**Kick-off: male Luer lock to 3/32 inch hose barb fitting**

Laboratory and fluid-handling users need to join soft tubing to the female Luer lock ports of stopcocks, filters and manifolds. They fit the tube once, then make and break the port joint by hand. We need 500,000 fittings a year.

**Port, to ISO 80369-7**
- Female side: socket mouth 4.270 to 4.315 mm, 6% taper; hub 6.73 mm outside; two lugs, 7.83 mm across.
- Male side: cone tip 3.925 to 3.990 mm, 6% taper, at least 7.5 mm long, at least 2.1 mm proud of the lock collar. Two-start right-hand thread, pitch 2.5 mm, crests 7.0 mm, root 7.9 to 8.1 mm.

**Tube**
- Soft PVC, 2.38 mm bore, 4.0 mm outside. It goes on by hand with at most 40 N and stays on under a 20 N pull. Its far end is free to turn while the port joint is made.

**Targets**
- Locks with finger and thumb at 100 N mm, within 200 degrees of turn. Does not loosen at 20 N mm. Survives one overtightening to 170 N mm.
- The locked joint holds 3 bar and 35 N of straight pull.
- Loses at most 2 kPa at 100 ml/min of water, and holds at most 0.05 ml.
- At most 20 mm long, and within a 12.5 mm circle, to clear neighbouring ports.
- Works from −23 to 66 °C. Withstands water, 70% ethanol, dilute bleach, and steam at 121 °C when uncoupled.

**Maker**
An injection moulder. Its tooling cannot form a thread whose pitch is over 0.3 of its diameter, and its fluoropolymers do not fill walls under 0.8 mm.

The designer's answer:

**What the joint has to carry**

The standard fixes most of the port end. That leaves the tube end, the passage, the grip, the resin and how the two ends are joined.

The main loads are a 35 N pull from the tube side to the port lugs, 3 bar inside, and the hand's torque. Pressure is the mild one. Over a barb crest of 3.4 mm, 3 bar pushes the tube off with 0.3 × π/4 × 3.4² = 2.7 N, far less than the 20 N tug.

**One body or a loose lock collar**

A separate spinning collar would let the port lock without turning the tube. It would also double the number of mouldings and add a snap joint and an assembly step. The tube's far end is free to turn, so that gain is not needed. I make cone, collar and barb as one body. Turning it back then also twists the wedged cone free.

The length adds up from the tip: 2.2 mm of cone proud of the collar, 7.6 mm of collar and 7.5 mm of stem and barb, 17.3 mm in all. The cone runs on inside the collar to a 1.2 mm end wall, which makes it 8.6 mm long.

**Locking within one twist**

The thread lead is fixed at 5 mm a turn, so the angle depends on how deep the cone goes before it wedges. That depth follows from the tip diameter, which the standard lets me choose within a narrow band.

With a 3.98 mm tip, the largest socket touches at (4.315 − 3.98) / 0.06 = 5.6 mm. I estimate that the lugs catch at 3.6 mm and that the cone needs another 0.4 mm to wedge. The turn is then about 172 degrees at worst and 118 with the smallest socket. A tip at the bottom of the band, 3.925 mm, would go 0.9 mm deeper and add 66 degrees, which breaks the 200 degree limit.

The taper must be the only stop. The pocket floor lies 8.6 mm from the tip, and the deepest hub mouth reaches about 6.0 mm, so 2.6 mm stays free.

**A thread beyond the tooling**

A pitch of 2.5 mm needs a diameter of at least 2.5 / 0.3 = 8.33 mm, but the standard's root stops at 8.1. There are three ways out:

- Cut the pitch to 2.4 mm on an 8.0 mm root. This changes the lead to 4.8 mm, and the lead is what draws the hub in.
- Keep the pitch and open the root to 8.35 mm at the start of the thread. The lugs would still fit, but the root would pass the standard's limit by 0.25 mm, and the piece could not be certified to ISO 80369-7 on dimensions.
- Keep both to the standard, and have the threaded sleeve made by a toolmaker who can form it.

I keep both, because the brief asks for a port to ISO 80369-7. The root is 8.0 mm at the floor and widens to 8.05 mm at the start of the thread. The pitch is then 2.5 / 8.0 = 0.31 of the diameter, which breaks the moulder's tooling limit along the whole thread, so the sleeve is made outside. Lugs of 7.83 mm have 0.17 to 0.22 mm of room on the diameter. Crests stay at 7.0 mm, which leaves the 6.73 mm hub 0.27 mm.

The ridges are 0.35 mm wide at the crest with 25 degree flanks. They begin behind a 0.5 mm chamfer that opens to 9.0 mm and guides the lugs in.

**Gripping a collar 11 mm across**

On a smooth 10.2 mm collar with friction of 0.3, a torque of 100 N mm needs a pinch of 100 / (2 × 5.1 × 0.3) = 33 N. I estimate that the collar should see no more than about 25 N, so the fingers need something to push against.

Two wings only 1.5 mm high would span 13.2 mm and break the 12.5 mm circle. Six low ribs, 0.4 mm high, give 11.0 mm overall and can be pinched in any position. They are slightly twisted.

**One barb, with a sharp shoulder**

A second barb with the same 3.7 mm ramp, ahead of the same stem, would bring the length to 21 mm, over the limit. One barb has to seal and hold.

- **Crest:** 3.4 mm, which stretches the 2.38 mm bore by 43%.
- **Nose:** 2.4 mm before rounding. The 0.15 mm radius brings its end face down to about 2.14 mm, so it enters the tube freely.
- **Stem:** 2.7 mm, which leaves a shoulder 0.35 mm high. The shoulder stays sharp so that it bites when the tube is pulled.
- **Foot:** the stem flares to 3.2 mm and meets the end wall in a 0.5 mm fillet, where the tube's end stops.

**Passage and resin settle each other**

The bore is narrowest at 1.6 mm in the stem. It widens to 1.7 mm at the barb and 2.1 mm at the Luer tip. Water at 100 ml/min runs at 0.83 m/s through the waist. Friction over the full length at that bore takes 0.18 kPa, and one and a half velocity heads take 0.52, about 0.7 kPa together. The bore holds 0.044 ml. Opening the tip to 2.9 mm would raise that to 0.06 ml and miss the target.

This bore leaves walls of 0.53 to 0.55 mm in the straight stem and 0.35 mm at the barb's lip before rounding.

- **PVDF** resists more chemicals, but this moulder needs 0.8 mm walls for it. A 2.4 mm nose would then have a 0.8 mm bore, where the velocity head alone is 5.5 kPa.
- **Nylon** is attacked by bleach.
- **Polyethylene** is too close to its melting point in steam at 121 °C.
- **Medical polypropylene** fills the thin barb and stands the listed fluids and the steam. I allow 19 MPa short-term, 0.6 of a 32 MPa yield.

**How the steel comes away**

At 500,000 a year, four impressions make 125,000 shots. Each group of faces needs its own way out of the tool:

- **Barb cone:** an unsplit insert, drawn along the axis. No seam crosses the sealing ramp, and the parting lies at the shoulder.
- **Stem and ribs:** two side slides. Rib flanks slope so that the slides can leave. The seam runs along two opposite ribs, which twist 8 degrees instead of 12 to keep it well inside their crests.
- **Thread, pocket and Luer cone:** one polished sleeve that unscrews while the ribs stop the piece from turning. The cone gets no seam.
- **Bore:** two pins that meet at the waist, with half a degree of draft on the barb side and more on the Luer side.

The gate goes on a rib beside the end wall, away from both sealing faces.

**From tool to port**

Nothing is bought in and nothing is assembled. After moulding, the bore pins draw, the sleeve unscrews, the barb insert draws and the slides open. The runner is cut off, the cone is checked with a ring gauge and the fittings are bagged. The user pushes the tube on, then locks the fitting into its port.

**Check against the brief**

- **Male Luer sizes:** cone, projection, crests, root, pitch and lead are met at nominal size. The tip lies only 0.01 mm under its upper limit, the thread root 0.05 mm under its own and the projection 0.1 mm over its lower one, so whether moulded pieces stay within them is to be tested.
- **Moulder's tooling limit:** missed along the whole thread, with a pitch of 0.31 of the diameter against 0.3. So the threaded sleeve must come from a toolmaker who can form it, which may cost more. That toolmaker has still to be found.
- **Length and circle:** met, 17.3 mm and 11.0 mm.
- **Flow loss and held volume:** met, about 0.7 kPa and 0.044 ml.
- **Turn to lock:** 118 to 172 degrees by working, counted from where the lugs catch; to be tested, since the catch depth is an estimate. A tip moulded under about 3.96 mm would pass 200 degrees in the largest socket. That leaves it 0.03 mm to vary in, so the sleeve must be corrected to the first pieces. Whether the ribs give 100 N mm at a pinch of 25 N is also to be tested.
- **Loosening at 20 N mm:** to be tested. Break-away is estimated at 63 N mm or more.
- **Overtightening to 170 N mm:** to be tested. Torsion in the cone at the socket's mouth is about 11 MPa, but hoop stress may reach 23 MPa, over my allowance and under yield. That stays open: at 0.6 of yield it takes a 39 MPa grade. On a smooth collar the pinch would be 170 / (2 × 5.1 × 0.3) = 56 N, against 25 N allowed.
- **35 N pull:** the stem carries 35 / 3.63 mm² = 9.6 MPa. Bearing on the ridges is estimated at 18 MPa, close to the allowance. To be tested, above all at 66 °C, where polypropylene is weaker. It keeps roughly half its yield there, so the ridges would miss an allowance of about 10 MPa. The lugs fix the bearing area, so the resin must be stronger when hot.
- **3 bar:** hoop stress in stem and lip is under 1 MPa. Tightness of the taper and barb is to be tested.
- **Tube on and off:** to be tested. I estimate 30 N to push on and 35 N or more to pull off.
- **Fluids, steam and −23 to 66 °C:** the resin suits the fluids and the steam, but it turns brittle below about 0 °C; to be tested on moulded pieces. The sharp corner between stem and shoulder needs a small radius, which isn't in the model yet, and the resin a tougher grade. Tougher grades are mostly weaker, so one must be settled for cold, heat and torque before release.
- **500,000 a year:** planned on four impressions; cycle time to be tested.

Two weak spots remain. A sideways load of about 5.6 N on the barb's nose, 5.7 mm from the thin stem, brings the stem to 19 MPa. The brief names no such load, so the buyer must say what the tube may bring; more than this needs a thicker stem. The collar also reaches its allowance at a pinch of about 25 N, so the ribs must do their work. Unless they give 170 N mm at that pinch, the wall must be thicker; the circle leaves 1.5 mm on the diameter.

design.py (build123d, millimetres) builds the pieces and their assembly, and ends with product, the parts list, where each made piece names the folder of its shop programs. Its other words: bodies: what moves as one, the first standing still; order: each copy with the way it comes from, and how far; yearly: how many are made in a year; spec: the ratings, loads, sizes and flows of such a product.

FILE: design.py
"""Male Luer lock to 3/32 inch hose barb fitting: one moulding of natural polypropylene."""

from math import cos, radians

from build123d import *


MATERIAL = "PP medical"  # the shop's PVDF fills no wall under 0.8, and the barb's is 0.35 to 0.55

# Collar. The axis is Z, the end face lies at z = 0 and the barb points up.
COLLAR_D, COLLAR_L, END_R, RIM_R = 10.2, 7.6, 0.3, 0.2
END_WALL, FOOT_D = 1.2, 6.0  # the end wall, and the foot of cone and stem within it

# Grip ribs, twisted to the left. Angles about the axis: (crest, foot, twist).
RIBS, RIB_D, RIB_R = 6, 11.0, 0.4
GRIP_RIB = (16, 32, 12)
SEAM_RIB = (17, 26, 8)  # the two on the mould's seam are steeper and straighter

# Male Luer lock, ISO 80369-7: a 6% cone inside a two-start right-hand thread.
LUER_TIP_D, LUER_TAPER, LUER_PROUD, LUER_TIP_R = 3.98, 0.06, 2.2, 0.2
THREAD_PITCH, THREAD_STARTS, THREAD_CREST_D = 2.5, 2, 7.0  # a lead of 5
RIDGE_CREST_W, RIDGE_FLANK = 0.35, 25  # trapezoidal ridges, under 1.0 wide at their root
# The root only clears the lugs. It is the standard's 8.0 at the floor and is drafted towards the mouth.
FLOOR_D, THREAD_D = 8.0, 8.05  # the standard stops at 8.1; the shop forms no pitch over 0.3 d, so the sleeve is made outside
MOUTH_D, THREAD_LEAD_IN, POCKET_R = 9.0, 0.5, 0.2  # the ridges begin behind the chamfer

# Barb for soft tube of 3/32 inch bore.
BARB_TOP, BARB_L, BARB_D, NOSE_D, NOSE_R = 7.5, 3.7, 3.4, 2.4, 0.15
STEM_D, FLARE_D, FLARE_L, BLEND_R, ROOT_R = 2.7, 3.2, 1.8, 3.0, 0.5

# Bore: two drafted pins meet at the waist, where the stem begins to flare.
NOSE_BORE = 1.7
WAIST_BORE, LUER_BORE = 1.6, 2.1

SHOULDER_Z = BARB_TOP - BARB_L
TIP_Z = -COLLAR_L - LUER_PROUD
LUER_ROOT_D = LUER_TIP_D + LUER_TAPER * (-END_WALL - TIP_Z)
AXIS_HEIGHT = RIB_D / 2 * cos(radians(180 / RIBS - (GRIP_RIB[0] + GRIP_RIB[2]) / 2))
THREAD_LEAD = THREAD_STARTS * THREAD_PITCH

# The thread is named by its root at the mouth. The core forms the ridges; both are drawn plain
THREAD = {"male": False, "d": THREAD_D, "pitch": THREAD_PITCH, "starts": THREAD_STARTS,
          "crest": THREAD_CREST_D, "crest_width": RIDGE_CREST_W, "flank_angle": RIDGE_FLANK,
          "from": [0, 0, THREAD_LEAD_IN - COLLAR_L], "to": [0, 0, -END_WALL]}


def polar(d, angle):
    return Vector(d / 2, 0).rotate(Axis.Z, angle)


def corner(sketch, d, z):
    return sketch.vertices().sort_by_distance((d / 2, z))[0]


def collar_outline(station):
    """The ribbed outline at a station from -0.5 (open end) to 0.5 (end face)."""
    ribs = []
    for k in range(RIBS):
        crest, foot, twist = GRIP_RIB if k % (RIBS // 2) else SEAM_RIB
        middle = k * 360 / RIBS - station * twist
        ribs.append([polar(COLLAR_D, middle - foot / 2), polar(RIB_D, middle - crest / 2),
                     polar(RIB_D, middle + crest / 2), polar(COLLAR_D, middle + foot / 2)])
    with BuildSketch() as outline:
        with BuildLine():
            for (a, b, c, d), next_rib in zip(ribs, ribs[1:] + ribs[:1]):
                Line(a, b)
                RadiusArc(b, c, -RIB_D / 2)
                Line(c, d)
                RadiusArc(d, next_rib[0], -COLLAR_D / 2)
        make_face()
        fillet(outline.vertices(), RIB_R)
    return outline.sketch


def make_fitting():
    with BuildPart() as fitting:
        # Ribbed collar
        loft([Pos(Z=(station - 0.5) * COLLAR_L) * collar_outline(station) for station in (-0.5, 0, 0.5)])
        fillet(fitting.edges().group_by(Axis.Z)[-1], END_R)
        fillet(fitting.edges().group_by(Axis.Z)[0], RIM_R)

        # Threaded pocket for the female hub and its lugs
        with BuildSketch(Plane.XZ) as pocket:
            Polygon((0, -END_WALL), (0, -COLLAR_L), (MOUTH_D / 2, -COLLAR_L),
                    (THREAD_D / 2, THREAD_LEAD_IN - COLLAR_L), (FLOOR_D / 2, -END_WALL), align=None)
            fillet(corner(pocket, FLOOR_D, -END_WALL), POCKET_R)
        revolve(axis=Axis.Z, mode=Mode.SUBTRACT)

        # Luer cone below the end wall, stem and barb above it; the shoulder stays sharp to bite into the tube
        with BuildSketch(Plane.XZ) as spigots:
            Polygon((0, TIP_Z), (LUER_TIP_D / 2, TIP_Z), (LUER_ROOT_D / 2, -END_WALL), (FOOT_D / 2, -END_WALL),
                    (FOOT_D / 2, 0), (FLARE_D / 2, 0), (STEM_D / 2, FLARE_L), (STEM_D / 2, SHOULDER_Z),
                    (BARB_D / 2, SHOULDER_Z), (NOSE_D / 2, BARB_TOP), (0, BARB_TOP), align=None)
            fillet(corner(spigots, LUER_TIP_D, TIP_Z), LUER_TIP_R)
            fillet(corner(spigots, LUER_ROOT_D, -END_WALL), POCKET_R)
            fillet(corner(spigots, FLARE_D, 0), ROOT_R)
            fillet(corner(spigots, STEM_D, FLARE_L), BLEND_R)
        revolve(axis=Axis.Z)

        # Through bore and rounded nose
        with BuildSketch(Plane.XZ):
            Polygon((0, TIP_Z), (LUER_BORE / 2, TIP_Z), (WAIST_BORE / 2, FLARE_L), (NOSE_BORE / 2, BARB_TOP),
                    (0, BARB_TOP), align=None)
        revolve(axis=Axis.Z, mode=Mode.SUBTRACT)
        fillet(fitting.edges().group_by(Axis.Z)[-1], NOSE_R)
    return fitting.part


if __name__ == "__main__":
    assembly = Compound(children=[
        Location((0, 0, AXIS_HEIGHT), (90, 0, 0)) * make_fitting(),  # Fitting-1
    ])

# Handling: finger and thumb pinch the ribs. Curves are mm against N, or degrees against N mm.
# They hold for a dry socket of middle size; across the standard's sockets the lock takes 120 to 170 degrees.
PINCH = {"grip": "Fitting-1", "at": [RIB_D / 2, COLLAR_L / 2, AXIS_HEIGHT]}
TUBE_ON = 7.0  # the tube's end stops on the root fillet
SEAT, SLIP_HOME = 5.2, 5.5  # the cone touches the socket, and is wedged by a straight push
CATCH, LOCK_HOME = 3.6, 5.6  # the lugs catch, and the thread has wedged the cone
SEAT_TURN, LOCK_TURN = (round(360 * (depth - CATCH) / THREAD_LEAD) for depth in (SEAT, LOCK_HOME))

product = {
    "name": "Male Luer lock to 3/32 inch hose barb fitting",
    "yearly": 500000,
    "pieces": {"Fitting": {"folder": "fitting", "material": MATERIAL, "finish": "#eef1f5 plastic", "threads": [THREAD]}},
    "bodies": {"fitting": ["Fitting-1"]},
    "order": [{"put": ["Fitting-1"]}],
    "spec": {
        "size": [RIB_D, BARB_TOP - TIP_Z, None], "grams": 0.4,
        "mates": [["Fitting-1", "luer male lock"]],
        "wetted": ["Fitting-1"], "meets": ["water", "ethanol", "bleach", "autoclave"], "bar": 3,
        "range_c": [-23, 66],  # in service; it is autoclaved at 121 C only uncoupled and unloaded
        "flows": [{"of": "water", "bar": 3, "in": [0, -TIP_Z - 0.5, AXIS_HEIGHT], "out": [0, 0.5 - BARB_TOP, AXIS_HEIGHT],
                   "bore": 1.6}],
        "loads": [{"on": "Fitting-1", "newtons": 35, "way": [0, -1, 0], "at": [BARB_D / 2, -SHOULDER_Z, AXIS_HEIGHT]},
                  {"in": "Fitting-1", "bar": 3}],
        "acts": [
            {"act": "hose on barb", "mate": "3/32 inch hose", "from": 0, "to": TUBE_ON, **PINCH,
             "by": ["hose stretched over the barb", "hose rubbing on the stem"],
             "curve": [[0, 0], [1, 2], [2, 6], [BARB_L, 19], [BARB_TOP - FLARE_L, 24], [TUBE_ON, 30]],
             "source": "worked, for dry soft PVC hose 4 mm outside"},
            {"act": "luer lock", "mate": "luer female lock", "from": 0, "to": LOCK_TURN, **PINCH,
             "by": ["thread rubbing on the lugs", "cone wedging in the socket"],
             "curve": [[0, 0], [10, 5], [SEAT_TURN, 10], [LOCK_TURN, 100]],
             "source": "usual test torque; wedging angle worked, free running guessed"},
            {"act": "luer unlock", "mate": "luer female lock", "from": LOCK_TURN, "to": 0, **PINCH,
             "by": ["cone breaking free of the socket", "thread rubbing on the lugs"],
             "curve": [[LOCK_TURN, 0], [LOCK_TURN - 2, 70], [SEAT_TURN, 8], [0, 3]],
             "source": "breakaway worked, free running guessed"},
            {"act": "luer slip", "mate": "luer female", "from": 0, "to": SLIP_HOME, **PINCH,
             "by": ["cone wedging in a socket without lugs"],
             "curve": [[0, 0], [SEAT, 0.5], [SLIP_HOME, 27]],
             "source": "usual test push; wedging travel worked"},
            {"act": "luer slip off", "mate": "luer female", "from": SLIP_HOME, "to": 0, **PINCH,
             "by": ["cone breaking free of the socket"],
             "curve": [[SLIP_HOME, 0], [SLIP_HOME - 0.05, 20], [SEAT, 0.5], [0, 0]],
             "source": "worked"},
            {"act": "hose off barb", "mate": "3/32 inch hose", "from": TUBE_ON, "to": 0, **PINCH,
             "by": ["shoulder biting into the hose"],
             "curve": [[TUBE_ON, 0], [6, 38], [BARB_L, 19], [1, 2], [0, 0]],
             "source": "estimated between another make's pull-off tests with 1.6 and 3.2 mm hose"},
        ],
    },
}
